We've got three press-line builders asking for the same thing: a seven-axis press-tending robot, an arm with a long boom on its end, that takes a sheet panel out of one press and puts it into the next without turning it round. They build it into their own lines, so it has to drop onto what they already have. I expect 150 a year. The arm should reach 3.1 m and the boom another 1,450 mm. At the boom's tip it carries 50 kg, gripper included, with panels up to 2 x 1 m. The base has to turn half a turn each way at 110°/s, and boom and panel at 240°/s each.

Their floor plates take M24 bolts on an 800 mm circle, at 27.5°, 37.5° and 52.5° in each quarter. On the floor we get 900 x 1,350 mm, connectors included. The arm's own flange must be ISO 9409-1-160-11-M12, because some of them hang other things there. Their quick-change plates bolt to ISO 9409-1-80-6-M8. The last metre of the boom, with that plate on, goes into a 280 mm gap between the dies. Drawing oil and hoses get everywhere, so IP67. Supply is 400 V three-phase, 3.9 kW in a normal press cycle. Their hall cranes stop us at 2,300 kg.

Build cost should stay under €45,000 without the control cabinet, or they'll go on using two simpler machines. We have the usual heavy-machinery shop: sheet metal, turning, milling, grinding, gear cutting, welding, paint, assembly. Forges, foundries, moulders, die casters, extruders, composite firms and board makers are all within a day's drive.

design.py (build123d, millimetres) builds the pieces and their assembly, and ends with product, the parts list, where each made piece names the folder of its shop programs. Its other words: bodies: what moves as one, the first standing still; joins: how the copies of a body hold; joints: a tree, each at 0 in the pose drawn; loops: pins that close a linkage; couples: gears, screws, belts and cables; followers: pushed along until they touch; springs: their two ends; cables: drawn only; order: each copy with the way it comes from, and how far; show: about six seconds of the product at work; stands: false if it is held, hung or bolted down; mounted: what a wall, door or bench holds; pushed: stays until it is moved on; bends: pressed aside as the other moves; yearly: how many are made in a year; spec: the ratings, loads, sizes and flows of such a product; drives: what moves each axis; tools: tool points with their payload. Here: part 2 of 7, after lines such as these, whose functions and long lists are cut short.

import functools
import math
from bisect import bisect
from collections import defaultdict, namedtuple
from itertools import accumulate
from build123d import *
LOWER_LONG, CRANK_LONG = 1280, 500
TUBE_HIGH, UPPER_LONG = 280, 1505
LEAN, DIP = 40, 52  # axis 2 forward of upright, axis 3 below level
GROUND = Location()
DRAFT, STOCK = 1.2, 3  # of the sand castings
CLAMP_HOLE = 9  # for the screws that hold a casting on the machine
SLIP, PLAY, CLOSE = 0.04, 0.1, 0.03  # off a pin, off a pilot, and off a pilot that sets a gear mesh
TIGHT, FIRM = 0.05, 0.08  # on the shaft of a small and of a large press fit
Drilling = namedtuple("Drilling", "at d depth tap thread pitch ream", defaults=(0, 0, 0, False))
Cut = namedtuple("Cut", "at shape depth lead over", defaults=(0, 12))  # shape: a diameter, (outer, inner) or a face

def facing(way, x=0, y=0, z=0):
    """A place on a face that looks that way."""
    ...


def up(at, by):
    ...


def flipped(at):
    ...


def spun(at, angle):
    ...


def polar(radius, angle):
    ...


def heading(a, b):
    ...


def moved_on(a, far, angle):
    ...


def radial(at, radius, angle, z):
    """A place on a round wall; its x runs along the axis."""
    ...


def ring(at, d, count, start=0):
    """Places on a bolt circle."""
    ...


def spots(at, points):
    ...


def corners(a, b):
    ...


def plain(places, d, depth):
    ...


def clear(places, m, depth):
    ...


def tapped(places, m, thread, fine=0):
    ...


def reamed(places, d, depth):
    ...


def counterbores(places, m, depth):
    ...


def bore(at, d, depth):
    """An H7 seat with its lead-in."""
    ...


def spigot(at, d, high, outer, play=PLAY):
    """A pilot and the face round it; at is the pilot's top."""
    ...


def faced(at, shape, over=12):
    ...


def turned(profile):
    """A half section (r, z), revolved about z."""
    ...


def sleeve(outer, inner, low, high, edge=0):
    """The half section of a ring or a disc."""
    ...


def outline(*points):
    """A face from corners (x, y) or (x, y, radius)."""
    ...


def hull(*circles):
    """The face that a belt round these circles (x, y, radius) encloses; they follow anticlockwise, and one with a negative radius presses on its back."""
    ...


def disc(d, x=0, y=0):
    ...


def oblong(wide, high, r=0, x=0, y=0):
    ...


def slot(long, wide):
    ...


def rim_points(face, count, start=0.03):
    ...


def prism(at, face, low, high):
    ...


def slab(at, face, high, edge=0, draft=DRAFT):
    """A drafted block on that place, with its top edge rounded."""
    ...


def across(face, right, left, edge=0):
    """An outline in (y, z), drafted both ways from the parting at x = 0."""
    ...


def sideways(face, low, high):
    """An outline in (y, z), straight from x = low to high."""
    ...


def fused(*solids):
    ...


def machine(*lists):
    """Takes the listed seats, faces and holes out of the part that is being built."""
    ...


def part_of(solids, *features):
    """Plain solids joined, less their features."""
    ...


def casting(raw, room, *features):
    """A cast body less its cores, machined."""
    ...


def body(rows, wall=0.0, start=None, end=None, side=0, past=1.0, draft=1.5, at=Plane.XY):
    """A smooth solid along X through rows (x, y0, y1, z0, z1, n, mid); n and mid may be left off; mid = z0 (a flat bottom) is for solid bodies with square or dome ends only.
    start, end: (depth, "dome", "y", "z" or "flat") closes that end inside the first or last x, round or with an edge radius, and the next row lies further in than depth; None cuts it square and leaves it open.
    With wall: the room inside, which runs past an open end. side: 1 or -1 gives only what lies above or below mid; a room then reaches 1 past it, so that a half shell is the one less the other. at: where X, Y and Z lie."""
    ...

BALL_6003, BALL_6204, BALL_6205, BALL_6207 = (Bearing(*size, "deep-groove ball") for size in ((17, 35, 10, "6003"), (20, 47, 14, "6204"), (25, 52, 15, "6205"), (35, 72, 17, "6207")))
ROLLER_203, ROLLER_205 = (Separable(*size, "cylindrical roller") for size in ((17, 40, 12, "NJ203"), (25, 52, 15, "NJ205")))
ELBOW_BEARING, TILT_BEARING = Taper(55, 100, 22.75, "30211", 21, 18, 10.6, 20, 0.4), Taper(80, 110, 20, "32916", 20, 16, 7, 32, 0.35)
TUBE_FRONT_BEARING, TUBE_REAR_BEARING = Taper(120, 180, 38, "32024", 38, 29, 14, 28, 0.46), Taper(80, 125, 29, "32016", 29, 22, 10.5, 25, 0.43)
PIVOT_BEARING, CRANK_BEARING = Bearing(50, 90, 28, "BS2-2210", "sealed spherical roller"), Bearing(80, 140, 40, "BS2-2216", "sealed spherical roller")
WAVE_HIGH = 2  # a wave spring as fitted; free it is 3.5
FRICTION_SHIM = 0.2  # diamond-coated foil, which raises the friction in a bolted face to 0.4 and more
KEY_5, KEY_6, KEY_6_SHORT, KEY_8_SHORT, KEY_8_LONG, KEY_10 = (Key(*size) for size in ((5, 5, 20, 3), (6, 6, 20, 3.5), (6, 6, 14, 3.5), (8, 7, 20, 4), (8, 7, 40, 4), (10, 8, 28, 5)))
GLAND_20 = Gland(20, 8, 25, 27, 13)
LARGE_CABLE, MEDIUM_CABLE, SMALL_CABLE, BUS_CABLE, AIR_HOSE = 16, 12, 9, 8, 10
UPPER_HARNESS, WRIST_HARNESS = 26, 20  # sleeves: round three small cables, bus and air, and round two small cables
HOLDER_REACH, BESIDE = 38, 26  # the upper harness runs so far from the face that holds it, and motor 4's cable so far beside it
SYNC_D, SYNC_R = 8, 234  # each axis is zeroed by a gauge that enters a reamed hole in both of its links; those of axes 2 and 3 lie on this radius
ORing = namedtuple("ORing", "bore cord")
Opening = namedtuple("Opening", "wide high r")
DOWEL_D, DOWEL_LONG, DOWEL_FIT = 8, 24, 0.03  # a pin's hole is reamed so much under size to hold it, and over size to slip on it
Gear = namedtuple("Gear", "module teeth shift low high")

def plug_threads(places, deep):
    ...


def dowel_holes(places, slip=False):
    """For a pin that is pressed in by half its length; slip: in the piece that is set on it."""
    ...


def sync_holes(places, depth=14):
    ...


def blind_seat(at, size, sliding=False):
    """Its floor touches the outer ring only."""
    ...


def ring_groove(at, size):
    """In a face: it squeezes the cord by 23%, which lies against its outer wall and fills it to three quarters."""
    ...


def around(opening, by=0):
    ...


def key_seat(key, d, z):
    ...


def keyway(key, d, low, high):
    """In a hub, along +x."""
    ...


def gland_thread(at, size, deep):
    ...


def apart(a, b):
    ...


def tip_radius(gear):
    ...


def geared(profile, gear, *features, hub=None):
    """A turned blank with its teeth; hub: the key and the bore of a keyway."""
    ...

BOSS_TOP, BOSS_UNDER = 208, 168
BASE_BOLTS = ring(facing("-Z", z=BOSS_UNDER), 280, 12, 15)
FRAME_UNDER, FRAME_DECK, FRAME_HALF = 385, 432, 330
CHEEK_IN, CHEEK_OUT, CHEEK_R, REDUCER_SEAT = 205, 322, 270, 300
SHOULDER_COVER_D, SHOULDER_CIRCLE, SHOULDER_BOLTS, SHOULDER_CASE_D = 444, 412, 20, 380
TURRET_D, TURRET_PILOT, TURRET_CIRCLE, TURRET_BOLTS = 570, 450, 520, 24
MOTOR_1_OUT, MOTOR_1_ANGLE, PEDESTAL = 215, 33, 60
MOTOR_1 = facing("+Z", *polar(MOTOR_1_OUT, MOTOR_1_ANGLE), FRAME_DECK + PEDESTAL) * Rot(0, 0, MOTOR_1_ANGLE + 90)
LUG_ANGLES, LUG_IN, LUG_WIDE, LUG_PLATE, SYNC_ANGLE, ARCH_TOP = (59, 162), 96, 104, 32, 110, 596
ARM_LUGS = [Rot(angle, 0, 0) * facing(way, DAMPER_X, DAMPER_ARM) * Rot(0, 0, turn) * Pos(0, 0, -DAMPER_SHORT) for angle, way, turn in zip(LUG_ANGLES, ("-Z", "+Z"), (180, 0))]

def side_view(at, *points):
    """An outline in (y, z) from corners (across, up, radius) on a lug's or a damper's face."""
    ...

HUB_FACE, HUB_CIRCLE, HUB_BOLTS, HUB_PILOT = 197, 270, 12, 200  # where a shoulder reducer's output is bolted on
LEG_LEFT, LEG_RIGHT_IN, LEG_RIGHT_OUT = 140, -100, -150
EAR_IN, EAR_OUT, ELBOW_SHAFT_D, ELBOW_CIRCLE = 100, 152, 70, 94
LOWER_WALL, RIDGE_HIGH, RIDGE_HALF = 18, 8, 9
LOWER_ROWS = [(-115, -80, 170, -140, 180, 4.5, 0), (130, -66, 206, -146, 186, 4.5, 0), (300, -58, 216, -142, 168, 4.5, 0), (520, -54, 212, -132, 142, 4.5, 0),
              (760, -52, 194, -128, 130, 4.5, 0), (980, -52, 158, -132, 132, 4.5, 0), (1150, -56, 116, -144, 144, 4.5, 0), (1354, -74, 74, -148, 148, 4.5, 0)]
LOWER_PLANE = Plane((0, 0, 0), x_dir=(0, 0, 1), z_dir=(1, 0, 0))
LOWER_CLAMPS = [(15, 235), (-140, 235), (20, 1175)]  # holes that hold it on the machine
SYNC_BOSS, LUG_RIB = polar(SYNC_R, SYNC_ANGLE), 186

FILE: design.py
LUG_SHAPES = [((52, 4, 6), (-52, 4, 6), (-90, -70, 10), (-30, -110, 10), (52, -22, 30)), ((52, 4, 6), (-52, 4, 6), (-52, -50, 10), (-20, -110, 10), (52, -22, 30))]  # rear and front
# The parallel rod meets this damper when the arms close to 19 degrees or open to 161.
ROD_DAMPER_AT, ROD_DAMPER = facing("+Y", y=72, z=LOWER_LONG / 2), (60, 50, 12, 18)
ARM_HOLDER, ARM_WAY, ARM_WAY_AT = spun(facing("+X", LEG_RIGHT_IN, -70, 300), 90), Opening(90, 70, 25), Pos(0, -60, 1122)  # of the harness
ARM_LANES = [(x - 10, -18, d) for x, d in ((0, UPPER_HARNESS), (BESIDE, MEDIUM_CABLE))]  # far in front of the elbow, so that the harness turns back in a wide loop when the arm is stretched


def hub_seats(at):
    return [faced(at, 400), bore(at, HUB_PILOT, 5)]


def ear(side):
    return facing("+X" if side > 0 else "-X", side * EAR_OUT, 0, LOWER_LONG)


LOWER_LEFT = [*hub_seats(facing("+X", HUB_FACE)), bore(facing("+X", HUB_FACE - 5), PIVOT_BEARING.sliding_seat, 54), faced(ear(1), 140), bore(ear(1), ELBOW_SHAFT_D, 54)]
LOWER_RIGHT = [bore(facing("-X", LEG_RIGHT_OUT), CRANK_BEARING.sliding_seat, 52), faced(ear(-1), 140), bore(ear(-1), ELBOW_SHAFT_D, 54)]
LOWER_LIFTING = plain([facing(way, x, y, z) for y, z in LOWER_CLAMPS for way, x in (("+X", LUG_RIB), ("-X", LEG_RIGHT_OUT))], CLAMP_HOLE, 88)
LOWER_HOLES = [*tapped(ring(facing("+X", HUB_FACE), HUB_CIRCLE, HUB_BOLTS, 15 - LEAN), 16, 32), *tapped([at for side in (1, -1) for at in ring(ear(side), ELBOW_CIRCLE, 6)], 10, 22),
               *sync_holes([facing("+X", HUB_FACE, *SYNC_BOSS)]), *tapped([ROD_DAMPER_AT], 12, 21), *tapped([flipped(up(ARM_HOLDER, -43))], 10, 46)]


def lug_plates(more=0):
    half = LUG_WIDE / 2 + more
    return [side_view(at, (half - 4, 1 + more, 4), (4 - half, 1 + more, 4), (4 - half, -LUG_PLATE, 4), (half - 18, -LUG_PLATE, 4)) for at in ARM_LUGS]


def ridge_outline():
    """It runs down the middle of the arm's front, and fades at both ends."""
    (low, _, first, *_), *middle, (high, _, last, *_) = LOWER_ROWS[2:7]
    return outline((-150, low, 6), (-first - 3, low, 6), *[(-front - RIDGE_HIGH, along, 900) for along, _, front, *_ in middle], (-last - 18, high - 70, 6), (-last + 16, high - 70, 6))


def lug_outlines():
    return [side_view(at, *shape) for at, shape in zip(ARM_LUGS, LUG_SHAPES)]


@functools.cache
def lower_arm_body():
    with BuildPart() as arm:
        add(body(LOWER_ROWS, start=(125, "z"), end=(74, "z"), at=LOWER_PLANE))
        add(across(disc(356), 0, HUB_FACE + STOCK, 10) + across(disc(256), -LEG_RIGHT_OUT, 0, 10))
        add(across(disc(132, 0, LOWER_LONG), EAR_OUT + STOCK, EAR_OUT + STOCK))
        add(across(disc(58, *SYNC_BOSS), 0, HUB_FACE, 2) + across(oblong(50, 76, 4, 53, LOWER_LONG / 2), 36, 36, 4))  # boss for the gauge, and pad for the rod's damper
        for face, plate in zip(lug_outlines(), lug_plates()):  # each lug is a plate on a rib
            add([slab(facing("+X", LUG_IN), face, LUG_RIB - LUG_IN, 3), slab(facing("+X", LUG_RIB - 6), plate, HUB_FACE + 5 - LUG_RIB, 3)])
        add(across(ridge_outline(), RIDGE_HALF, RIDGE_HALF, 3))
    return arm.part


@functools.cache
def lower_arm_room():
    with BuildPart() as room:
        add(body([(330, *LOWER_ROWS[2][1:3], -100 - LOWER_WALL + 4, 140 + LOWER_WALL - 4, 4.5, 0), *LOWER_ROWS[3:6], (1120, -55, 124, -142, 142, 4.5, 0)], LOWER_WALL, end=(40, "flat"), at=LOWER_PLANE))
        add(sideways(outline((-176, 110, 12), (-176, 385, 30), (200, 385), (200, -250), (-300, -250), (-300, 110)), LEG_RIGHT_IN, LEG_LEFT))  # fork for the crank
        add([sideways(plate, LUG_IN, LEG_LEFT + 1) for plate in lug_plates(8)], mode=Mode.SUBTRACT)
        for at in ARM_LUGS:  # their flat faces, and the way of damper and buttress round the hub
            add(sideways((side_view(at, (-56, 0), (70, 0), (70, 170), (-110, 170), (-110, 60)) - disc(364)).face(), LUG_IN - 10, HUB_FACE + 5))
        add(sideways(outline((90, 1105), (-10, 1160, 40), (-170, 1105), (-170, 1400), (90, 1400)), -EAR_IN, EAR_IN))  # fork for the arm housing
        add([prism(ARM_WAY_AT, around(ARM_WAY), -72, 78), prism(ROD_DAMPER_AT, oblong(100, 100), 0, 20)])
        add([sideways(disc(90 - 2 * STOCK), 100, 220), sideways(disc(310), 100, LEG_LEFT + 9), sideways(disc(140 - 2 * STOCK), -170, -90), sideways(disc(ELBOW_SHAFT_D - 2 * STOCK, 0, LOWER_LONG), -170, 170)])
    return room.part


def make_lower_arm():
    return casting(lower_arm_body(), lower_arm_room(), LOWER_LEFT + LOWER_RIGHT, LOWER_LIFTING + LOWER_HOLES)


# ---------------------------------------------------------------- crank and parallel rod
FORK_IN, FORK_OUT, EYE_R, ROD_PIN_D = 38, 75, 62, 62
CRANK_PLATE_IN, CRANK_BOSS = -155, 125
CRANK_CLAMPS = [(240, -75), (436, -30)]  # holes that hold it on the machine


def fork_seats(side):
    at = facing("+X" if side > 0 else "-X", side * FORK_OUT, CRANK_LONG)
    return [faced(at, 90, 6), bore(at, ROD_PIN_D, FORK_OUT - FORK_IN + 2)]


CRANK_LEFT = [faced(facing("+X", CRANK_BOSS), 120), bore(facing("+X", CRANK_BOSS), 50, 45), *fork_seats(1)]
CRANK_RIGHT = [*hub_seats(facing("-X", -HUB_FACE)), Cut(facing("-X", 5 - HUB_FACE), 102, 6), bore(facing("-X", 11 - HUB_FACE), 90, 33), *fork_seats(-1)]
CRANK_LIFTING = plain([facing("+X", FORK_OUT + STOCK, y, z) for y, z in CRANK_CLAMPS], CLAMP_HOLE, 45) + plain([facing("-X", x, y, z) for (y, z), x in zip(CRANK_CLAMPS, (-188, -86))], CLAMP_HOLE, 70)
CRANK_HOLES = tapped(ring(facing("-X", -HUB_FACE), HUB_CIRCLE, HUB_BOLTS, 15 + DIP), 16, 46) + sync_holes([facing("+X", FORK_OUT + STOCK, SYNC_R)])


@functools.cache
def crank_body():
    arm = hull((0, 0, 80), (255, -42, 72), (CRANK_LONG, 0, EYE_R + 2))
    with BuildPart() as crank:
        add(across(arm, HUB_FACE - 3, FORK_OUT + STOCK, 10))
        add(prism(GROUND, outline((-260, 100), (-FORK_OUT - STOCK, 432, 40), (-FORK_OUT - STOCK, 600), (-260, 600)), -200, 200), mode=Mode.SUBTRACT)
        add(across(disc(364), HUB_FACE + STOCK, 0, 8) + across(disc(100), 0, CRANK_BOSS + STOCK))
    return crank.part


@functools.cache
def crank_room():
    with BuildPart() as room:
        add(sideways(outline((-300, -300), (195, -300), (195, 15, 25), (320, 15, 30), (410, 82), (410, 300), (-300, 300)), CRANK_PLATE_IN, FORK_IN))
        add(sideways(outline((335, -300), (700, -300), (700, 300), (300, 300), (300, 17), (335, 0)), -FORK_IN, FORK_IN))
        add(sideways(oblong(80, 100, 0, 308, 65), -200, CRANK_PLATE_IN + 5))
        for window in (((-140, 222, 12), (FORK_IN, 222, 12), (FORK_IN, 302, 12), (-112, 302, 12)), ((-112, 324, 8), (-60, 324, 8), (-60, 396, 5), (-74, 396, 5))):
            add(prism(GROUND, outline(*window), -200, 100))
        add([sideways(disc(90 - 2 * STOCK), -220, -100), sideways(disc(ROD_PIN_D - 2 * STOCK, CRANK_LONG), -100, 100), sideways(disc(50 - 2 * STOCK), 0, 150)])
    return room.part


def make_crank():
    return casting(crank_body(), crank_room(), CRANK_LEFT + CRANK_RIGHT, CRANK_LIFTING + CRANK_HOLES)


ROD_DEEP, ROD_HALF, ROD_WEB, ROD_EYE_HALF = 80, 25, 10, 30
ROD_CLAMPS = [(0, 150), (0, LOWER_LONG - 150)]  # holes that hold it on the machine
ROD_SEATS = [cut for z in (0, LOWER_LONG) for at in [facing("+X", ROD_EYE_HALF, 0, z)] for cut in (faced(at, 140), bore(at, PIVOT_BEARING.seat, ROD_EYE_HALF + PIVOT_BEARING.wide / 2))]
ROD_HOLES = plain([facing("+X", ROD_WEB, y, z) for y, z in ROD_CLAMPS], CLAMP_HOLE, 2 * ROD_WEB + 2)


@functools.cache
def rod_body():
    with BuildPart() as rod:
        add(across(oblong(ROD_DEEP, LOWER_LONG, 10, 0, LOWER_LONG / 2), ROD_HALF, ROD_HALF, 5))
        flute = slab(facing("-X", ROD_HALF + 2), hull((0, 115, 28), (0, LOWER_LONG - 115, 28)), ROD_HALF + 2 - ROD_WEB, 5, 10)
        add([flute, flute.mirror(Plane.YZ)], mode=Mode.SUBTRACT)
        for z in (0, LOWER_LONG):
            add(across(disc(2 * EYE_R, 0, z), ROD_EYE_HALF, ROD_EYE_HALF + STOCK, 3))
    return rod.part


def rod_room():
    return [sideways(disc(80, 0, z), -50, 50) for z in (0, LOWER_LONG)]


def make_parallel_rod():
    return casting(rod_body(), rod_room(), ROD_SEATS, ROD_HOLES)


# ---------------------------------------------------------------- arm housing
HOUSING_FRONT, HOUSING_REAR, BARREL_R, NECK_HALF, PAD_TOP = -135, 225, 108, 95, 434
TUBE_AXIS = facing("+Y", z=TUBE_HIGH)  # its z is the arm's y
FRONT_SEAT_DEEP, ELBOW_SEAT, ELBOW_CAP_D, ELBOW_SLOT = 57, 61, 90, 40
ELBOW_SLOT_TOP = 130  # in the neck's front wall: the harness bows forward when the arm is folded
CASE_CIRCLE, CASE_PILOT, MOTOR_4_WAY = 190, 160, facing("+X", NECK_HALF, -28, 129)
CASE_DOWELS = ring(up(TUBE_AXIS, HOUSING_REAR), CASE_CIRCLE, 2, 90)  # they set the last mesh, which the pilot's play would bind
HOUSING_HATCH, HOUSING_HATCH_SCREWS = facing("+X", BARREL_R + 4, -25, TUBE_HIGH), corners(47, 31)
HOUSING_WAY, HOUSING_WAY_AT, HOUSING_HOLDER = Opening(64, 42, 15), facing("+Y", y=128, z=74), facing("+X", -FORK_IN, 400, 74)  # of the harness
BRACKET_SCREWS = [(x, y) for y in (45, 175) for x in (-60, 12)]
HOUSING_CLAMPS = [(NECK_HALF, -55, 115), (FORK_OUT + STOCK, 400, 40), (78, 45, 398)]  # holes that hold it on the machine
HOUSING_NOSE = [faced(facing("-Y", y=HOUSING_FRONT, z=TUBE_HIGH), 250), bore(facing("-Y", y=HOUSING_FRONT, z=TUBE_HIGH), TUBE_FRONT_BEARING.seat, FRONT_SEAT_DEEP)]
HOUSING_TAIL = [spigot(up(TUBE_AXIS, HOUSING_REAR + 5), CASE_PILOT, 5, 250), bore(up(TUBE_AXIS, HOUSING_REAR + 5), TUBE_REAR_BEARING.seat, 30)]


def housing_seats(side):
    at = facing("+X" if side > 0 else "-X", side * NECK_HALF)
    return [bore(at, ELBOW_BEARING.seat, NECK_HALF - ELBOW_SEAT), bore(up(at, ELBOW_SEAT - NECK_HALF), ELBOW_CAP_D, ELBOW_SEAT - ELBOW_SLOT + 1), *fork_seats(side), *[faced(HOUSING_HATCH, oblong(136, 120, 12), 6)] * (side > 0)]


HOUSING_LIFTING = plain([facing(way, side * x, y, z) for x, y, z in HOUSING_CLAMPS for side, way in ((1, "+X"), (-1, "-X"))], CLAMP_HOLE, 80)
HOUSING_HOLES = [*tapped(ring(up(TUBE_AXIS, HOUSING_REAR), CASE_CIRCLE, 8, 22.5), 10, 20), *tapped(spots(facing("+Z", z=PAD_TOP), BRACKET_SCREWS), 10, 16),
                 *gland_thread(MOTOR_4_WAY, GLAND_20, 27), *tapped(spots(HOUSING_HATCH, HOUSING_HATCH_SCREWS), 6, 12), *tapped([flipped(up(HOUSING_HOLDER, FORK_IN - FORK_OUT - STOCK))], 10, 43),
                 *dowel_holes(CASE_DOWELS), *sync_holes([facing("+X", 116, HOUSING_FRONT + 13, TUBE_HIGH)])]


@functools.cache
def arm_housing_body():
    front, rear = HOUSING_FRONT, HOUSING_REAR
    with BuildPart() as housing:
        add(TUBE_AXIS * turned([(0, front - 50), (70, front - 45), (116, front - 12), (116, front + 26), (BARREL_R, front + 32), (BARREL_R, rear - 40), (118, rear - 30), (118, rear + 15), (70, rear + 45), (0, rear + 50)]))
        add(across(hull((0, 0, 88), (135, 235, 42), (-66, 235, 42)), NECK_HALF, NECK_HALF, 12))
        add(across(hull((90, 80, 45), (CRANK_LONG, 0, EYE_R + 2), (300, 72, 50)), FORK_OUT + STOCK, FORK_OUT + STOCK, 10))
        for y in sorted({y for x, y in BRACKET_SCREWS}):
            add(across(oblong(40, 130, 9, y, PAD_TOP - 50), 76, 28, 5))
        add(across(oblong(124, 92, 16, *tuple(HOUSING_HATCH.position)[1:]), 0, HOUSING_HATCH.position.X + STOCK))
    return housing.part


@functools.cache
def arm_housing_room():
    front, rear = HOUSING_FRONT - STOCK, HOUSING_REAR + 5 + STOCK
    seat = HOUSING_FRONT + FRONT_SEAT_DEEP - STOCK
    with BuildPart() as room:
        add(TUBE_AXIS * turned([(0, front - 60), (130, front - 60), (130, front), (87, front), (87, seat), (82, seat), (82, seat + 20), (89, seat + 30), (89, 150), (56, 185), (56, 203),
                                (59.5, 203), (59.5, rear), (84, rear), (84, rear - 5), (130, rear - 5), (130, rear + 60), (0, rear + 60)]))
        add(sideways(outline((-68, 62, 15), (30, 62, 15), (70, 22, 12), (100, 62, 20), (112, 115, 30), (136, 165, 15), (-78, 165, 15)), -72, 72))  # hollow neck
        add(sideways(outline((-120, -120), (120, -120), (110, 20), (20, 70), (20, ELBOW_SLOT_TOP), (-120, ELBOW_SLOT_TOP)), -ELBOW_SLOT, ELBOW_SLOT))  # the harness swings in this slot
        add(sideways(disc(ELBOW_CAP_D - 2 * STOCK), -120, 120))
        add([prism(facing(way, side * (ELBOW_SEAT + STOCK)), disc(ELBOW_BEARING.outer - 2 * STOCK), 0, 40) for side, way in ((1, "+X"), (-1, "-X"))])
        add(sideways(outline((150, -120), (620, -120), (620, 160), (345, 160), (345, 98, 8), (150, 98, 15)), -FORK_IN, FORK_IN))  # fork for the rod
        add([prism(HOUSING_WAY_AT, around(HOUSING_WAY), -98, 42), prism(HOUSING_HATCH, oblong(70, 44, 12), -50, 20)])  # cable way, and the window to the front bearing
        add(sideways(disc(ROD_PIN_D - 2 * STOCK, CRANK_LONG), -100, 100))
        add(prism(GROUND, oblong(180, 180, 0, 0, 110), PAD_TOP, PAD_TOP + 40))
    return room.part


def make_arm_housing():
    return casting(arm_housing_body(), arm_housing_room(), HOUSING_NOSE + HOUSING_TAIL + housing_seats(1) + housing_seats(-1), HOUSING_LIFTING + HOUSING_HOLES)


# ---------------------------------------------------------------- axis 4 gear case inside
PINION_1, WHEEL_1 = Gear(1.5, 14, 0.3, 250, 270), Gear(1.5, 74, -0.3, 251, 269)
PINION_2, WHEEL_2 = Gear(2, 14, 0.3, 307, 337), Gear(2, 70, -0.3, 308, 336)
PINION_3, WHEEL_3 = Gear(3, 15, 0.3, 249, 305), Gear(3, 79, -0.3, 250, 304)  # 1220 MPa on the flanks at the rated torque; the three meshes have 1.2 arc minutes of play
CASE_FLOOR, CASE_TOP, COVER_TOP, CASE_WALL = 247, 340, 363, 20

# The shafts as seen from behind, about the tube's axis.
SHAFT_B = polar(apart(PINION_3, WHEEL_3), 183)
SHAFT_A = moved_on(SHAFT_B, apart(PINION_2, WHEEL_2), 225)
SHAFT_M = moved_on(SHAFT_A, apart(PINION_1, WHEEL_1), 278)
MOTOR_4 = flipped(up(TUBE_AXIS, HOUSING_REAR) * Pos(*SHAFT_M) * Rot(0, 0, heading((0, 0), SHAFT_M)))
MOTOR_4_DOWELS = ring(GROUND, 137, 2, 65)  # they set the first mesh; the motor's housing covers their holes
LAYSHAFTS = [(SHAFT_A, ROLLER_203), (SHAFT_B, ROLLER_205)]
CASE_CIRCLES = [(0, 0, 147), (*SHAFT_B, 96), (*SHAFT_A, 90), (*SHAFT_M, 96), (-56, -182, -40)]


def case_outline(inset=0, side=1):
    """As seen from behind; side -1: from the front."""
    return hull(*[(x, side * y, r - inset) for x, y, r in CASE_CIRCLES[::side]])


COVER_SCREWS = rim_points(case_outline(CASE_WALL / 2 + 1), 12)
COVER_DOWELS = rim_points(case_outline(CASE_WALL / 2 + 1), 2, 0.07)
COVER_PLUGS, CASE_PLUGS = [(60, 70), (-100, -70)], [(-135, 45), (-230, -30)]  # oil fill and level; drain
CASE_RECESS = spun(radial(TUBE_AXIS * Pos(*SHAFT_B), CASE_CIRCLES[1][2], 118, 302), 90) * Pos(-22, 0)  # an oblong recess in its top
CASE_FRONT_FACE = flipped(up(TUBE_AXIS, HOUSING_REAR))
CASE_FRONT = [faced(CASE_FRONT_FACE, 240), faced(MOTOR_4, 192), bore(CASE_FRONT_FACE, CASE_PILOT, 6), bore(MOTOR_4, 110, 5)]
CASE_BACK = [faced(up(TUBE_AXIS, CASE_TOP), case_outline(-12)), *counterbores(ring(up(TUBE_AXIS, CASE_FLOOR), CASE_CIRCLE, 8, 22.5), 10, 10),
             *[cut for at, size in LAYSHAFTS for cut in blind_seat(up(TUBE_AXIS, CASE_FLOOR) * Pos(*at), size)]]
CASE_LIFTING = plug_threads([flipped(up(TUBE_AXIS, HOUSING_REAR - STOCK) * Pos(*at)) for at in CASE_PLUGS], 29)
CASE_HOLES = [*CASE_LIFTING, *tapped(spots(up(TUBE_AXIS, CASE_TOP), COVER_SCREWS), 8, 18), *dowel_holes(spots(up(TUBE_AXIS, CASE_TOP), COVER_DOWELS)),
              *tapped(ring(MOTOR_4, 165, 4, 45), 10, 13), *clear(ring(up(TUBE_AXIS, CASE_FLOOR - 10), CASE_CIRCLE, 8, 22.5), 10, 12),
              *dowel_holes(CASE_DOWELS, slip=True), *dowel_holes([MOTOR_4 * at for at in MOTOR_4_DOWELS])]


def gear_case_body():
    return slab(flipped(up(TUBE_AXIS, CASE_TOP + STOCK)), case_outline(-1, -1), CASE_TOP - HOUSING_REAR + 2 * STOCK, 8)


def gear_case_room():
    bath = slab(flipped(up(TUBE_AXIS, CASE_TOP + STOCK + 1)), case_outline(CASE_WALL - 1, -1), CASE_TOP + STOCK + 1 - CASE_FLOOR, 2)
    recess = slab(flipped(up(CASE_RECESS, 12)), slot(90, 28), 18, 3, 8)
    return [fused(bath, prism(TUBE_AXIS, disc(130), 210, 260), prism(TUBE_AXIS, disc(36, *SHAFT_M), 210, 260)), recess]


def make_gear_case():
    return casting(gear_case_body(), gear_case_room(), CASE_FRONT + CASE_BACK, CASE_HOLES)


COVER_JOINT, COVER_WAY_D = flipped(up(TUBE_AXIS, CASE_TOP)), 54
COVER_INSIDE = [faced(COVER_JOINT, case_outline(-12, -1)), bore(COVER_JOINT, 72, 10),
                *[cut for at, size in LAYSHAFTS for cut in blind_seat(flipped(up(TUBE_AXIS, CASE_TOP) * Pos(*at)), size)]]
COVER_LIFTING = plug_threads(spots(up(TUBE_AXIS, COVER_TOP), COVER_PLUGS), 23)
COVER_HOLES = [*COVER_LIFTING, *clear(spots(up(TUBE_AXIS, COVER_TOP), COVER_SCREWS), 8, COVER_TOP - CASE_TOP), *dowel_holes(spots(up(TUBE_AXIS, CASE_TOP), COVER_DOWELS), slip=True)]


def gear_cover_body():
    return slab(up(TUBE_AXIS, CASE_TOP - STOCK), case_outline(-1), COVER_TOP - CASE_TOP + STOCK, 4)


def gear_cover_room():
    return [prism(TUBE_AXIS, disc(COVER_WAY_D), CASE_TOP - 20, COVER_TOP + 15), *[prism(TUBE_AXIS, disc(30, *at), CASE_TOP - 20, CASE_TOP + 6) for at in COVER_PLUGS]]


def make_gear_cover():
    return casting(gear_cover_body(), gear_cover_room(), COVER_INSIDE, COVER_HOLES)


# ---------------------------------------------------------------- upper arm tube, along z as the arm's y
TUBE_R, TUBE_WALL, COLLAR_R, COLLAR_CIRCLE, COLLAR_THICK, COLLAR_PILOT = 88, 13, 111, 198, 22, 166
TUBE_END, TUBE_JOINT, WRIST_JOINT = -58, -560, -1005
SEAL_LAND, CONE_BACK = 150, HOUSING_FRONT + FRONT_SEAT_DEEP - TUBE_FRONT_BEARING.wide
SHAFT_CIRCLE, SHAFT_PILOT, SHAFT_RING = 98, 70, ORing(77, 3)
# The oil seal runs on a hardened ring, ground without lead to Ra 0.4, whose long lead-in opens the lip
LAND_SEAT, LAND_LONG = 140, 24
SEAL_RING_PROFILE = [(LAND_SEAT / 2, CONE_BACK - LAND_LONG, 0.8), (SEAL_LAND / 2, CONE_BACK - LAND_LONG, 0.5), (SEAL_LAND / 2, CONE_BACK - 6), (SEAL_LAND / 2 - 3, CONE_BACK - 0.5), (LAND_SEAT / 2, CONE_BACK - 0.5)]
COLLAR_DOWEL, RAIL_TOP, RAIL_WIDE = Pos(COLLAR_CIRCLE / 2, 0), 99, 30  # a rail with threads for equipment runs along the left side
TUBE_REAR = [spigot(Pos(0, 0, TUBE_END), TUBE_FRONT_BEARING.journal + PLAY, TUBE_END - CONE_BACK, 190), Cut(Pos(0, 0, CONE_BACK), (230, LAND_SEAT + FIRM), LAND_LONG, over=1),
             bore(Pos(0, 0, TUBE_END), SHAFT_PILOT, 6), ring_groove(Pos(0, 0, TUBE_END + FRICTION_SHIM), SHAFT_RING)]  # its depth counts from the gear shaft's face, beyond the friction shim
TUBE_FRONT = [faced(facing("-Z", z=TUBE_JOINT), 250), bore(facing("-Z", z=TUBE_JOINT), COLLAR_PILOT, 6)]
TUBE_HOLES = [*tapped(ring(Pos(0, 0, TUBE_END), SHAFT_CIRCLE, 12), 10, 22), *tapped(ring(facing("-Z", z=TUBE_JOINT), COLLAR_CIRCLE, 12, 15), 10, 22),
              *dowel_holes([facing("-Z", z=TUBE_JOINT) * COLLAR_DOWEL]), *sync_holes([facing("-X", -106, 0, -145)]), *tapped([facing("-X", -RAIL_TOP, 0, z) for z in (-470, -400, -370)], 8, 12)]


def with_rail(tube, low, high):
    return fused(tube, *across(oblong(RAIL_WIDE, high - low, 10, 0, (low + high) / 2), RAIL_TOP, 0, 3))


def arm_tube_body():
    front = TUBE_JOINT
    tube = turned([(0, front - 50), (60, front - 45), (COLLAR_R, front - 12), (COLLAR_R, front + 34, 3), (TUBE_R + 4, front + 42), (TUBE_R, front + 60), (TUBE_R, -290), (98, -190), (100, -160),
                   (106, -152), (106, -138), (LAND_SEAT / 2 + STOCK, -132), (LAND_SEAT / 2 + STOCK, CONE_BACK + 2), (63, CONE_BACK + 6), (63, TUBE_END + 12), (35, TUBE_END + 40), (0, TUBE_END + 44)])
    return with_rail(tube, front + 25, -215)


def arm_tube_room():
    front, rear, inner = TUBE_JOINT - STOCK, TUBE_END + STOCK, TUBE_R - TUBE_WALL
    return turned([(0, front - 60), (130, front - 60), (130, front), (inner, front), (inner, -290), (80, -190), (82, -168), (51, -140), (41, -108), (40, -94), (32, -86), (32, rear), (130, rear), (130, rear + 60), (0, rear + 60)])


def make_arm_tube():
    return casting(arm_tube_body(), arm_tube_room(), TUBE_REAR + TUBE_FRONT, TUBE_HOLES)

def make_seal_ring():
    return part_of(turned(SEAL_RING_PROFILE))


EXTENSION_ENDS = [Pos(0, 0, TUBE_JOINT), facing("-Z", z=WRIST_JOINT)]
NECK_R = TUBE_R + 1.5


def extension_seats(at):
    """The pilot and face of one end, and the seat of its screw heads behind the collar."""
    return [spigot(up(at, 5), COLLAR_PILOT, 5, 250), Cut(up(at, -COLLAR_THICK), (250, 2 * NECK_R), 10, over=0)]


# A clip inside the extension holds the coupling between the wrist harness and the lead of motor 6
COUPLING_Z, COUPLING_LONG = WRIST_JOINT + 190, 44
COUPLING_HOLDER = facing("+X", 0.7 + TUBE_WALL - TUBE_R, 0, COUPLING_Z) * Rot(0, 0, 90)
EXTENSION_HOLES = [*tapped([facing("-X", -RAIL_TOP, 0, COUPLING_Z)], 10, 28), *clear([p for at in EXTENSION_ENDS for p in ring(at, COLLAR_CIRCLE, 12, 15)], 10, COLLAR_THICK), *dowel_holes([flipped(at * COLLAR_DOWEL) for at in EXTENSION_ENDS], slip=True),
                   *tapped([facing("-X", -RAIL_TOP, 0, z) for z in (TUBE_JOINT - 70, WRIST_JOINT + 70)], 8, 12)]


def arm_extension_body():
    half = [(0, 50), (60, 45), (COLLAR_R, 14), (COLLAR_R, -COLLAR_THICK - 1), (TUBE_R + 1, -COLLAR_THICK - 8), (TUBE_R - 1, -70)]
    return with_rail(turned([(r, TUBE_JOINT + z) for r, z in half] + [(r, WRIST_JOINT - z) for r, z in half[::-1]]), WRIST_JOINT + 42, TUBE_JOINT - 42)


def arm_extension_room():
    half = [(0, 60), (130, 60), (130, STOCK), (COLLAR_PILOT / 2 + STOCK, STOCK), (COLLAR_PILOT / 2 + STOCK, 5 + STOCK), (TUBE_R - TUBE_WALL, 5 + STOCK)]
    return turned([(r, TUBE_JOINT + z) for r, z in half] + [(r, WRIST_JOINT - z) for r, z in half[::-1]])


def make_arm_extension():
    return casting(arm_extension_body(), arm_extension_room(), [cut for at in EXTENSION_ENDS for cut in extension_seats(at)], EXTENSION_HOLES)


# ---------------------------------------------------------------- wrist fork, about the wrist centre
WRIST_BACK, GAP_HALF, POCKET_FLOOR, FORK_FACE = UPPER_LONG + WRIST_JOINT, 84, 104, 148
TILT_SEAT, SEAL_BOSS, RIGHT_CHEEK, TILT_SEAL = 87, 80, 133, (80, 100, 7)
TILT_WHEEL, TILT_IDLER, TILT_PINION = Gear(4, 44, 0.3, 109, 147), Gear(4, 42, -0.3, 109, 146), Gear(4, 18, 0.3, 107, 147)  # 1200 MPa on the flanks at the rated torque
# The idler stands off the line from wheel to pinion, on two eccentrics: one moves it into both meshes, the other shares the play between them. Each is set to 0.02, which leaves 1.6 arc minutes.
IDLER_Y, IDLER_Z = polar(apart(TILT_WHEEL, TILT_IDLER), 2)
BEVEL_Y = IDLER_Y + math.sqrt(apart(TILT_IDLER, TILT_PINION) ** 2 - IDLER_Z**2)
BEVEL_SEAT, BEVEL_D, BEVEL_FLANGE, BEVEL_CIRCLE = 92, 144, 176, 160
BEVEL_WALL_IN, BEVEL_POCKET = 78, 184  # the wall under the gearbox's flange is whole all round, for its O-ring and screws
BEVEL_DOWELS = ring(GROUND, BEVEL_CIRCLE, 2, 90)  # they hold the pinion where the play was set
IDLER_SEAT, IDLER_PILOT, ECCENTRIC = 115, 50, 1
IDLER_BORE = facing("+X", IDLER_SEAT, IDLER_Y + ECCENTRIC, IDLER_Z + ECCENTRIC)
# along the arm, under, over, right, left, fullness, parting
WRIST_ROWS = [(170, -112, 112, -128, 120, 4, 0), (250, -118, 118, -134, 130, 4, 0), (330, -118, 118, -126, 130, 3.4, 0), (410, -110, 110, -110, 118, 2.5, 0), (485, -101, 101, -101, 101, 2, 0)]
WRIST_PLANE = Plane((0, 0, 0), x_dir=(0, 1, 0), z_dir=(1, 0, 0))


def left_cheek(inset=0):
    return hull((0, 0, 115 - inset), (BEVEL_Y + 12, 0, 113 - inset))


def right_cheek(inset=0):
    return hull((0, 0, 115 - inset), (175, 0, 100 - inset))


def tilt_seats(side):
    """For a bearing, and for the seal behind it."""
    at = facing("+X" if side > 0 else "-X")
    return [bore(up(at, POCKET_FLOOR), TILT_BEARING.seat, POCKET_FLOOR - TILT_SEAT), bore(up(at, TILT_SEAT), TILT_SEAL[1], TILT_SEAT - SEAL_BOSS + 2)]


LEFT_SCREWS, LEFT_DOWELS = rim_points(left_cheek(10), 12), rim_points(left_cheek(11), 2, 0.07)
RIGHT_SCREWS = rim_points(right_cheek(14), 8)
LEFT_FACE, RIGHT_FACE = facing("+X", FORK_FACE), flipped(facing("+X", -RIGHT_CHEEK))
WRIST_LEFT = [faced(LEFT_FACE, left_cheek(-12)), *tilt_seats(1),
              Cut(facing("+X", POCKET_FLOOR, BEVEL_Y), BEVEL_FLANGE + 2, POCKET_FLOOR - BEVEL_SEAT), bore(facing("+X", BEVEL_SEAT, BEVEL_Y), BEVEL_D, 16),
              faced(IDLER_BORE, 100, 5), bore(IDLER_BORE, IDLER_PILOT, IDLER_SEAT - POCKET_FLOOR)]
WRIST_RIGHT = [faced(RIGHT_FACE, right_cheek(-12)), *tilt_seats(-1)]
WRIST_TAIL = [faced(facing("+Y", y=WRIST_BACK), 250), bore(facing("+Y", y=WRIST_BACK), COLLAR_PILOT, 6)]
WRIST_PLUGS = [facing("+X", POCKET_FLOOR, 90, -55), facing("+X", 110, 440), facing("-X", -POCKET_FLOOR, 90, -55), facing("-X", -104, 440)]  # they close the holes that hold it on the machine
GEAR_PLUGS = [facing("+Z", 120, 235, 110), radial(facing("+X"), 112, 270 - DIP, 120)]  # fill and drain of the gear pocket, at its top and bottom as the robot works
WRIST_LIFTING = plug_threads([up(at, 6) for at in WRIST_PLUGS], 38)
WRIST_HOLES = [*WRIST_LIFTING, *tapped(ring(facing("+Y", y=WRIST_BACK), COLLAR_CIRCLE, 12, 15), 10, 22), *tapped(ring(facing("+X", BEVEL_SEAT, BEVEL_Y), BEVEL_CIRCLE, 8, 22.5), 8, 18),
               *tapped(spots(LEFT_FACE, LEFT_SCREWS), 6, 14), *tapped(spots(RIGHT_FACE, RIGHT_SCREWS), 6, 14), *tapped([up(IDLER_BORE, POCKET_FLOOR - IDLER_SEAT)], 16, 31),
               *plug_threads([up(at, 2) for at in GEAR_PLUGS], 22), *dowel_holes([*spots(LEFT_FACE, LEFT_DOWELS), facing("+Y", y=WRIST_BACK) * COLLAR_DOWEL]),
               *dowel_holes([facing("+X", BEVEL_SEAT, BEVEL_Y) * at for at in BEVEL_DOWELS]), *sync_holes([facing("-Y", -94, -113)])]


@functools.cache
def wrist_fork_body():
    with BuildPart() as fork:
        add(body(WRIST_ROWS, start=(20, "flat"), at=WRIST_PLANE))
        add(facing("+Y") * turned([(0, 455), (95, 460), (COLLAR_R, 470, 3), (COLLAR_R, WRIST_BACK + 12), (60, WRIST_BACK + 45), (0, WRIST_BACK + 50)]))
        add(across(left_cheek(), 0, FORK_FACE + STOCK) + across(right_cheek(), RIGHT_CHEEK + STOCK, 0))
    return fork.part


@functools.cache
def wrist_fork_room():
    back = WRIST_BACK + STOCK
    with BuildPart() as room:
        add(sideways(oblong(440, 400, 0, 20), -GAP_HALF, GAP_HALF) - sideways(disc(186, BEVEL_Y), -100, 100))
        add(slab(facing("-Y", y=BEVEL_Y - 40, z=70), disc(62), 70, 12), mode=Mode.SUBTRACT)  # boss
        add([sideways(disc(124), SEAL_BOSS, 100), sideways(disc(124), -100, -SEAL_BOSS), sideways(disc(76, IDLER_Y, IDLER_Z), 77, 100)], mode=Mode.SUBTRACT)  # round the seals, and behind the idler's screw
        add(facing("+Y") * turned([(0, BEVEL_Y), (76, BEVEL_Y), (76, 345), (88, 365), (84, 440), (78, 465), (78, back), (130, back), (130, back + 60), (0, back + 60)]))
        add(sideways(disc(BEVEL_POCKET, BEVEL_Y), BEVEL_WALL_IN, POCKET_FLOOR), mode=Mode.SUBTRACT)
        add([sideways(disc(BEVEL_D + 4, BEVEL_Y), -100, BEVEL_WALL_IN), sideways(disc(BEVEL_D - 2 * STOCK, BEVEL_Y), 0, 120), sideways(disc(TILT_SEAL[1] - 2 * STOCK), -120, 120)])
        add([sideways(hull((0, 0, 96), (IDLER_Y, 0, 96)), POCKET_FLOOR, 160), sideways(disc(BEVEL_POCKET, BEVEL_Y), POCKET_FLOOR, 160)])  # gear pocket
        add(sideways(disc(90, IDLER_Y, IDLER_Z), 100, IDLER_SEAT + STOCK), mode=Mode.SUBTRACT)
        add([sideways(hull((0, 0, 88), (190, 0, 58)), -160, -POCKET_FLOOR), prism(facing("+Y", -108), oblong(28, 60, 12), 200, BEVEL_Y - 20)])  # cable way
    return room.part


def make_wrist_fork():
    return casting(wrist_fork_body(), wrist_fork_room(), WRIST_LEFT + WRIST_RIGHT + WRIST_TAIL, WRIST_HOLES)


# ---------------------------------------------------------------- tilting body, about the wrist centre
TILT_PAD, TILT_FOOT, TILT_TOP, TILT_HALF_X, TILT_HALF_Y = 78, -100, 118, 77, 81
TRUNNION_CIRCLE, TRUNNION_PILOT, AXIS_6_CIRCLE = 58, 40, 146
AXIS_6_BOLTS = [polar(AXIS_6_CIRCLE / 2, a + b) for a in (0, 90, 180, 270) for b in (-14, 14)]
CAP_SCREWS = [(20, 69), (-20, 69), (-20, -69), (20, -69)]
BUFFERS = [facing("-Y", 0, -TILT_HALF_Y + 1, z) for z in (66, -14)]
TILT_PADS = [facing("+X", TILT_PAD), facing("-X", -TILT_PAD)]
PAD_SCREWS = [8, 6]  # of the wheel and of the trunnion
TILT_BOTTOM = [faced(facing("-Z", z=TILT_FOOT), 220), bore(facing("-Z", z=TILT_FOOT), 130, 6)]
TILT_LID = [faced(facing("+Z", z=TILT_TOP), 220)]
TILT_FRONT = [faced(at, 62, 6) for at in BUFFERS]
TILT_HOLES = [*tapped([p for at, count in zip(TILT_PADS, PAD_SCREWS) for p in ring(at, TRUNNION_CIRCLE, count)], 10, 25), *tapped(spots(facing("-Z", z=TILT_FOOT), AXIS_6_BOLTS), 8, 18),
              *tapped(spots(facing("+Z", z=TILT_TOP), CAP_SCREWS), 5, 12), *tapped(BUFFERS, 8, 12), *sync_holes([facing("-Y", 0, -TILT_HALF_Y - 1, 26)])]


def pad_seats(at):
    return [faced(at, 110), bore(at, TRUNNION_PILOT, 6)]


@functools.cache
def tilt_body_body():
    with BuildPart() as tilt:
        add(across(oblong(2 * TILT_HALF_Y + 2, 350, 62, 0, 9), TILT_HALF_X, TILT_HALF_X, 52))
        add(across(disc(92), TILT_PAD + STOCK, TILT_PAD + STOCK))
    return tilt.part


@functools.cache
def tilt_body_room():
    with BuildPart() as room:
        add(prism(GROUND, oblong(118, 118, 14), -200, 200))
        add([prism(GROUND, disc(300), TILT_TOP + STOCK, 220), prism(GROUND, disc(300), -220, TILT_FOOT - STOCK)])
        add([prism(GROUND, oblong(30, 16, 5, -55), -12, 200), sideways(disc(30), -100, 0)])  # cable way
    return room.part


def make_tilt_body():
    return casting(tilt_body_body(), tilt_body_room(), TILT_BOTTOM + TILT_LID + TILT_FRONT + [cut for at in TILT_PADS for cut in pad_seats(at)], TILT_HOLES)


# ---------------------------------------------------------------- servo motors in three sizes
# z = 0 is the mounting face, the shaft points to -z.
class Motor(namedtuple("Motor", "size side corner long plate pilot circle screw tie tie_circle stator air rotor stack front rear brake brake_high brake_circle brake_key nose nose_long nose_key torque holding")):
    stack_low = property(lambda m: m.plate + 3 + WINDING_GAP + WINDING)
    stack_high = property(lambda m: m.stack_low + m.stack)
    shield_low = property(lambda m: m.stack_high + WINDING + WINDING_GAP)
    resolver_low = property(lambda m: m.long - RESOLVER_HIGH - 8)
    shield_high = property(lambda m: m.resolver_low - m.brake_high - 2)
    rear_low = property(lambda m: m.shield_high - 3 - WAVE_HIGH - m.rear.wide)  # the rear bearing reaches in under the coils' ends
    lid_low = property(lambda m: m.long - 40)
    vertex = property(lambda m: (m.side / 2, m.corner * math.sqrt(2) - m.side / 2))
    tie_angle = property(lambda m: heading((0, 0), m.vertex))
    tie_heads = property(lambda m: m.long - m.tie - 1)
    lead_way = property(lambda m: polar(m.stator / 2 + 3, -m.tie_angle))
    pin_way = property(lambda m: polar(m.stator / 2 + 1.5, 180 - m.tie_angle))
    o_ring = property(lambda m: ORing(m.pilot + 5, 3))


POLES, WINDING, WINDING_GAP = 12, 8, 2  # each tooth has its own potted coil, whose ends are short
RESOLVER_D, RESOLVER_BORE, RESOLVER_HIGH, LID_WALL, FRONT_BEARING_LOW, LEAD_WAY_D = 37, 12, 14, 6, 5, 10
STATOR_BOND, PIN_WAY_D = 0.1, DOWEL_D + 0.2  # the stator lies in tough, heat-conducting glue, and a pin between it and the housing takes its torque
# Shut and uncooled, with 16 kPa at the air gap, the three sizes give 44, 17 and 7.9 N m for long.
LARGE = Motor("Large", 180, 96, 239, 16, 130, 215, 12, 6, 181, 168, 128, 40, 110, BALL_6207, BALL_6205, 148, 53, 132, KEY_8_SHORT, 30, 62, KEY_8_LONG, 43, 60)
MEDIUM = Motor("Medium", 140, 73, 236, 14, 110, 165, 10, 5, 137.5, 120, 78, 32, 115, BALL_6205, BALL_6204, 103, 43, 90, KEY_6, 0, 45, None, 17, 24)
SMALL = Motor("Small", 110, 58, 188, 12, 80, 130, 8, 4, 109, 96, 64, 26, 80, BALL_6204, BALL_6003, 84, 36, 72, KEY_5, 19, 40, KEY_6, 7, 12)
ROTOR_WINDOWS = [Cut(at, 24, LARGE.stack + 1) for at in ring(Pos(0, 0, LARGE.stack_high), 76, 6)]  # they keep the large rotor's inertia low
MOTOR_SEALS = {LARGE: (35, 52, 7), MEDIUM: (25, 40, 7), SMALL: (20, 35, 7)}
JOURNAL_LOW = -7  # the front journal runs on under the seal, where it is hard and ground
SOCKET_HIGH, SOCKET_REACH, PLUG_LONG = 17, 26, 36  # an angled M23 socket, and the plug on it
PLUG_AT, PLUG_THREAD = facing("+X", SOCKET_REACH, 0, SOCKET_HIGH), Drilling(facing("-Z", z=-10), 23, 10, 23, 10, 1)
MOTOR_PINION = PINION_1._replace(low=HOUSING_REAR - PINION_1.high, high=HOUSING_REAR - PINION_1.low)


def octagon(m):
    a, b = m.vertex
    return [(x, y, 3) for x, y in ((a, b), (b, a), (-b, a), (-a, b), (-a, -b), (-b, -a), (b, -a), (a, -b))]


def ties(m, z):
    return ring(Pos(0, 0, z), m.tie_circle, 4, m.tie_angle)


def front_ties(m, z):
    return [flipped(at) for at in ties(m, z)]


def motor_screws(m, at):
    return ring(at, m.circle, 4, 45)


def flange_outline(m):
    a, b = m.side / 2, (m.circle / 2 + m.screw) * math.sqrt(2) - m.side / 2
    return outline(*[(x, y, 4) for x, y in ((a, b), (b, a), (-b, a), (-a, b), (-a, -b), (-b, -a), (b, -a), (a, -b))])


def flange_cuts(m):
    """From inside the motor, and from the mounting side. A collar centres the housing, and the stator rests on it."""
    collar, hub, big = Pos(0, 0, m.stack_low), Pos(0, 0, FRONT_BEARING_LOW + m.front.wide), 1.5 * m.side
    inside = [spigot(collar, m.stator + 2 * STATOR_BOND, m.stack_low - m.plate, big), Cut(collar, m.stator - 8, m.stack_low - hub.position.Z),
              Cut(hub, (m.stator - 8, m.front.outer + 16), hub.position.Z - m.plate - 3), bore(hub, m.front.sliding_seat, m.front.wide)]
    return inside, [spigot(facing("-Z", z=-4), m.pilot, 4, big), bore(facing("-Z", z=-4), MOTOR_SEALS[m][1], 10), ring_groove(facing("-Z"), m.o_ring), *counterbores(front_ties(m, 0), m.tie, m.tie + 1)]


def flange_holes(m):
    return clear(motor_screws(m, Pos(0, 0, m.plate)), m.screw, m.plate) + clear(front_ties(m, m.tie + 1), m.tie, m.plate - m.tie) + reamed(map(flipped, MOTOR_4_DOWELS), DOWEL_D + DOWEL_FIT, m.plate + 1) * (m is MEDIUM)


def make_motor_flange(m):
    inside, outside = flange_cuts(m)
    return part_of(prism(GROUND, flange_outline(m), -4, m.stack_low), *[[cut] for cut in inside + outside], flange_holes(m))


def housing_holes(m):
    return tapped(front_ties(m, m.plate) + ties(m, m.lid_low), m.tie, 16)


def housing_profile(m):
    r, rim = m.stator / 2, math.hypot(*m.vertex) + 1
    return [(r + STATOR_BOND, m.plate, 0.6), (rim, m.plate), (rim, m.lid_low), (r + 1, m.lid_low, 0.6), (r + 1, m.shield_low), (r + STATOR_BOND, m.shield_low)]


def housing_ports(m):
    return [disc(LEAD_WAY_D, *m.lead_way), disc(PIN_WAY_D, *m.pin_way)]


def make_motor_housing(m):
    with BuildPart() as housing:
        add(prism(GROUND, outline(*octagon(m)), m.plate, m.lid_low))
        add([prism(GROUND, port, 0, m.long) for port in housing_ports(m)], mode=Mode.SUBTRACT)
        add(turned(housing_profile(m)), mode=Mode.INTERSECT)
        machine(housing_holes(m))
    return housing.part


def shield_profile(m):
    r, seat, hub, rim = m.rear.sliding_seat / 2, m.rear_low + m.rear.wide + WAVE_HIGH, m.rear.outer / 2 + 8, m.stator / 2 + 1 + FIRM / 2
    return [(r, m.rear_low, 0.6), (hub, m.rear_low, 0.5), (hub, m.shield_low), (rim, m.shield_low, 0.8), (rim, m.shield_high, 0.5), (r - 3, m.shield_high), (r - 3, seat), (r, seat)]


def brake_screws(m, z):
    return ring(Pos(0, 0, z), m.brake_circle, 3, 60)


def shield_holes(m):
    return tapped(brake_screws(m, m.shield_high), m.tie, m.shield_high - m.shield_low + 2)


def make_motor_shield(m):
    return part_of(turned(shield_profile(m)), shield_holes(m))


def lid_entry(m):
    """Where the socket sits, its mouth along x: on the side of the large motor, on the end of the others."""
    return radial(GROUND, m.side / 2, 0, m.long - 18) if m is LARGE else spun(Pos(33, 0, m.long), 180)


def lid_cuts(m):
    under, room = facing("-Z", z=m.lid_low - 3), m.long - LID_WALL - m.lid_low + 3
    boss = facing("-Z", z=m.resolver_low + 6)
    inside = [spigot(under, m.stator + 2, 3, 1.5 * m.side), Cut(under, m.stator - 8, m.resolver_low + 9 - m.lid_low), Cut(under, (m.stator - 8, RESOLVER_D + 8), room),
              Cut(facing("-Z", *polar(m.stator / 2 - 1, -m.tie_angle), m.lid_low - 3), 18, room), bore(boss, RESOLVER_D + 0.04, RESOLVER_HIGH - 6), Cut(boss, 30, RESOLVER_HIGH - 4)]
    return inside, counterbores(ties(m, m.long), m.tie, m.long - m.tie_heads)


def lid_holes(m):
    entry = gland_thread(lid_entry(m), GLAND_20, 18 if m is LARGE else LID_WALL + 3)
    return clear(ties(m, m.tie_heads), m.tie, m.tie_heads - m.lid_low) + entry


def make_motor_lid(m):
    inside, outside = lid_cuts(m)
    return part_of(prism(GROUND, outline(*octagon(m)), m.lid_low - 3, m.long), *[[cut] for cut in inside], outside, lid_holes(m))


def make_motor_socket():
    with BuildPart() as socket:
        add([turned([(0, -6), (10, -6, 0.6), (10, 0), (14, 0), (14, 3), (12.5, 3), (12.5, SOCKET_HIGH + 13, 3), (0, SOCKET_HIGH + 13)]), prism(PLUG_AT, disc(PLUG_THREAD.tap), -SOCKET_REACH, 0)])
        add([prism(GROUND, disc(14), -6, SOCKET_HIGH), prism(PLUG_AT, disc(17), -SOCKET_REACH - 8, 0)], mode=Mode.SUBTRACT)
    return socket.part


def make_motor_plug():
    r, thread, low = LARGE_CABLE / 2, PLUG_THREAD.tap / 2, -PLUG_THREAD.thread
    return part_of(turned([(thread, low), (13, low, 0.5), (13, 10, 1), (11.5, 10), (11.5, 26), (12.5, 26), (12.5, PLUG_LONG, 2), (r, PLUG_LONG), (r, 0), (thread, 0)]))


def make_coupling():
    """The plug's mate on a cable; its mouth is at z = 0."""
    thread, r = PLUG_THREAD.tap / 2, UPPER_HARNESS / 2
    return part_of(turned([(8.5, 0), (thread, 0), (thread, -12), (r, -12), (r, -COUPLING_LONG, 2), (SMALL_CABLE / 2, -COUPLING_LONG), (SMALL_CABLE / 2, -20), (8.5, -20)]))


def motor_shaft_profile(m):
    journal, seat, rear = m.front.journal / 2, m.rotor / 2 - 0.015, m.rear.journal / 2
    collar, top = FRONT_BEARING_LOW + m.front.wide, m.resolver_low + RESOLVER_HIGH
    if m.nose:
        nose = [(m.nose / 2 - 0.01, -m.nose_long, 1), (m.nose / 2 - 0.01, JOURNAL_LOW), (journal, JOURNAL_LOW, 0.4)]
    else:  # the first pinion of axis 4, with a neck for the hob to run out
        tip = tip_radius(MOTOR_PINION)
        nose = [(tip, MOTOR_PINION.low, 0.5), (tip, MOTOR_PINION.high), (9, MOTOR_PINION.high), (9, JOURNAL_LOW), (journal, JOURNAL_LOW)]
    return [(0, -m.nose_long), *nose, (journal, collar), (seat + 3, collar), (seat + 3, m.stack_low), (seat, m.stack_low), (seat, m.rear_low, 0.8), (rear, m.rear_low),
            (rear, m.resolver_low, 0.8), (RESOLVER_BORE / 2 - 0.015, m.resolver_low), (RESOLVER_BORE / 2 - 0.015, top, 0.5), (0, top)]


def motor_key_seats(m):
    return [key_seat(m.brake_key, m.rear.bore, m.shield_high + 15)] + ([key_seat(m.nose_key, m.nose, 5 + m.nose_key.long / 2 - m.nose_long)] if m.nose else [])


def make_motor_shaft(m):
    return part_of(turned(motor_shaft_profile(m)), motor_key_seats(m)) if m.nose else geared(motor_shaft_profile(m), MOTOR_PINION, motor_key_seats(m))


def make_stator(m):
    r, air, low, high = m.stator / 2, m.air / 2, m.stack_low, m.stack_high
    return part_of(turned([(air, low), (air + 2, low), (air + 2, low - WINDING, 3), (r - 6, low - WINDING, 3), (r - 6, low), (r, low),
                           (r, high), (r - 6, high), (r - 6, high + WINDING, 3), (air + 2, high + WINDING, 3), (air + 2, high), (air, high)]),
                   [Cut(Pos(*m.pin_way, high), DOWEL_D + 0.1, DOWEL_LONG, over=1)])


def make_rotor(m):
    with BuildPart() as rotor:
        add(turned(sleeve(m.air - 1.4, m.rotor, m.stack_low, m.stack_high)))
        with Locations((0, 0, m.stack_low + m.stack / 2)), PolarLocations(m.air / 2, POLES):
            Box(9, 2, m.stack, mode=Mode.SUBTRACT)  # between the magnets
        machine(*[ROTOR_WINDOWS] * (m is LARGE))
    return rotor.part


def make_brake_body(m):
    hub, rim, low, top = m.rear.bore / 2 + 8.5, m.brake_circle / 2 - 6, m.shield_high, m.shield_high + m.brake_high
    profile = [(hub, low), (m.brake / 2, low), (m.brake / 2, top, 1.5), (hub, top), (hub, low + 14), (rim, low + 14), (rim, low + 5), (hub, low + 5)]
    return part_of(turned(profile), clear(brake_screws(m, top), m.tie, m.brake_high))


def make_brake_disc(m):
    r, rim, low = (m.rear.bore + SLIP) / 2, m.brake_circle / 2 - 7, m.shield_high
    with BuildPart() as brake:
        add(turned([(r, low + 2), (r + 8, low + 2), (r + 8, low + 5.1), (rim, low + 5.1), (rim, low + 13.9), (r + 8, low + 13.9), (r + 8, low + 27), (r, low + 27)]))
        add(keyway(m.brake_key, m.rear.bore, low, low + 30), mode=Mode.SUBTRACT)
    return brake.part


def make_resolver_stator():
    return part_of(turned(sleeve(RESOLVER_D, 22.6, 0, RESOLVER_HIGH, 0.4)))


def make_resolver_rotor():
    return part_of(turned(sleeve(22, RESOLVER_BORE, 0, RESOLVER_HIGH - 1)))


# ---------------------------------------------------------------- reducers, each drawn about its own seat or in place in its link, the input gears about the motor's face
def input_profile(m, play=0, shank=0):
    """The input gear's hub, with the collar that keeps it in its reducer."""
    r, end = m.nose / 2 + 9 + play, -m.nose_long - 4 - play - shank
    return [(0, end), (r, end), (r, end + 6), (r + 2, end + 6), (r + 2, end + 10 + 2 * play), (r, end + 10 + 2 * play), (r, -9 + 20 * play), (0, -9 + 20 * play)]


def make_input_gear(m, shank=0):
    with BuildPart() as gear:
        add(turned(input_profile(m, 0, shank)))
        machine([bore(Pos(0, 0, -9), m.nose, m.nose_long - 8)])
        add(keyway(m.nose_key, m.nose, -m.nose_long, 0), mode=Mode.SUBTRACT)
    return gear.part


def reducer_part(solids, m, motor, *features, shank=0):
    """A case or an output, with the room of the input gear."""
    with BuildPart() as part:
        add(solids)
        add(motor * turned(input_profile(m, 0.5, shank)), mode=Mode.SUBTRACT)
        machine(*features)
    return part.part


def race(r, low, high, play=0):
    """The main bearing between a reducer's case and its output, as one ridge."""
    return [(r + play, low - play), (r + 5 + play, low - play), (r + 5 + play, high + play), (r + play, high + play)]


TURRET_LOW, TURRET_RIBS, TURRET_HEADS = 236, 290, 355
TURRET_SCREWS = ring(facing("-Z", z=TURRET_HEADS), TURRET_CIRCLE, TURRET_BOLTS, 7.5)
TURRET_THREADS = tapped([up(at, BOSS_UNDER - BOSS_TOP) for at in BASE_BOLTS], 16, 30)
TURRET_DRAIN = plug_threads([radial(GROUND, 225, 120, TURRET_LOW + 12)], 30)
TURRET_RINGS = [(Pos(0, 0, FRAME_UNDER), ORing(492, 4)), (facing("-Z", z=BOSS_TOP), ORing(210, 5))]


def make_turret_case():
    top, pilot = FRAME_UNDER + 6, TURRET_PILOT / 2 - 1.25 * PLAY
    profile = [(190.05, TURRET_LOW), (225, TURRET_LOW, 3), (225, TURRET_RIBS - 14), (TURRET_D / 2 - 12, TURRET_RIBS), (TURRET_D / 2, TURRET_RIBS + 14), (TURRET_D / 2, FRAME_UNDER, 1), (pilot, FRAME_UNDER),
               (pilot, top, 1), (69, top), (69, 381), (190.05, 381), *race(190, 260, 320, 0.05)[::-1]]
    pockets = [Cut(spun(at, -7.5 - 15 * k) * Pos(17, 0), slot(62, 28), 0, over=90) for k, at in enumerate(TURRET_SCREWS)]
    return reducer_part(turned(profile), LARGE, MOTOR_1, pockets, [ring_groove(*TURRET_RINGS[0])], clear(TURRET_SCREWS, 12, FRAME_UNDER - TURRET_HEADS),
                        TURRET_DRAIN + plain([radial(GROUND, TURRET_D / 2, 360 * k / TURRET_BOLTS, 335) for k in range(TURRET_BOLTS)], 10, 12), shank=PEDESTAL)


def make_turret_output():
    profile = [(100, BOSS_TOP, 1), (200, BOSS_TOP), (200, TURRET_LOW - 1), (190, TURRET_LOW - 1), *race(190, 260, 320), (190, 380), (69, 380), (69, BOSS_TOP + 6), (100, BOSS_TOP + 6)]
    return reducer_part(turned(profile), LARGE, MOTOR_1, [ring_groove(*TURRET_RINGS[1])], TURRET_THREADS, shank=PEDESTAL)


SHOULDER_MOTOR, SHOULDER_OUTPUT, SHOULDER_HEADS = 37, HUB_FACE - REDUCER_SEAT, -13  # from the reducer's seat
SHOULDER_FLANGE, SHOULDER_COVER_TOP, SHOULDER_COVER_PILOT = CHEEK_OUT - REDUCER_SEAT, 45, 320
SHOULDER_RING, HUB_RINGS = ORing(340, 5), (ORing(220, 4), ORing(300, 4))  # under the cover; on the output, inside and outside its screws


def shoulder_screws(at):
    return ring(at, SHOULDER_CIRCLE, SHOULDER_BOLTS, 9)


def hub_screws(at):
    return ring(at, HUB_CIRCLE, HUB_BOLTS, 15)


def make_shoulder_case():
    body_r, pilot = SHOULDER_CASE_D / 2 - PLAY, SHOULDER_COVER_PILOT / 2
    profile = [(155.05, -85), (body_r, -85, 1), (body_r, 0), (SHOULDER_COVER_D / 2, 0, 1), (SHOULDER_COVER_D / 2, SHOULDER_FLANGE), (pilot, SHOULDER_FLANGE, 1), (pilot, 8), (155.05, 8), *race(155, -60, -20, 0.05)[::-1]]
    return part_of(turned(profile), [ring_groove(Pos(0, 0, SHOULDER_FLANGE), SHOULDER_RING)], clear(shoulder_screws(Pos(0, 0, SHOULDER_FLANGE)), 12, SHOULDER_FLANGE))
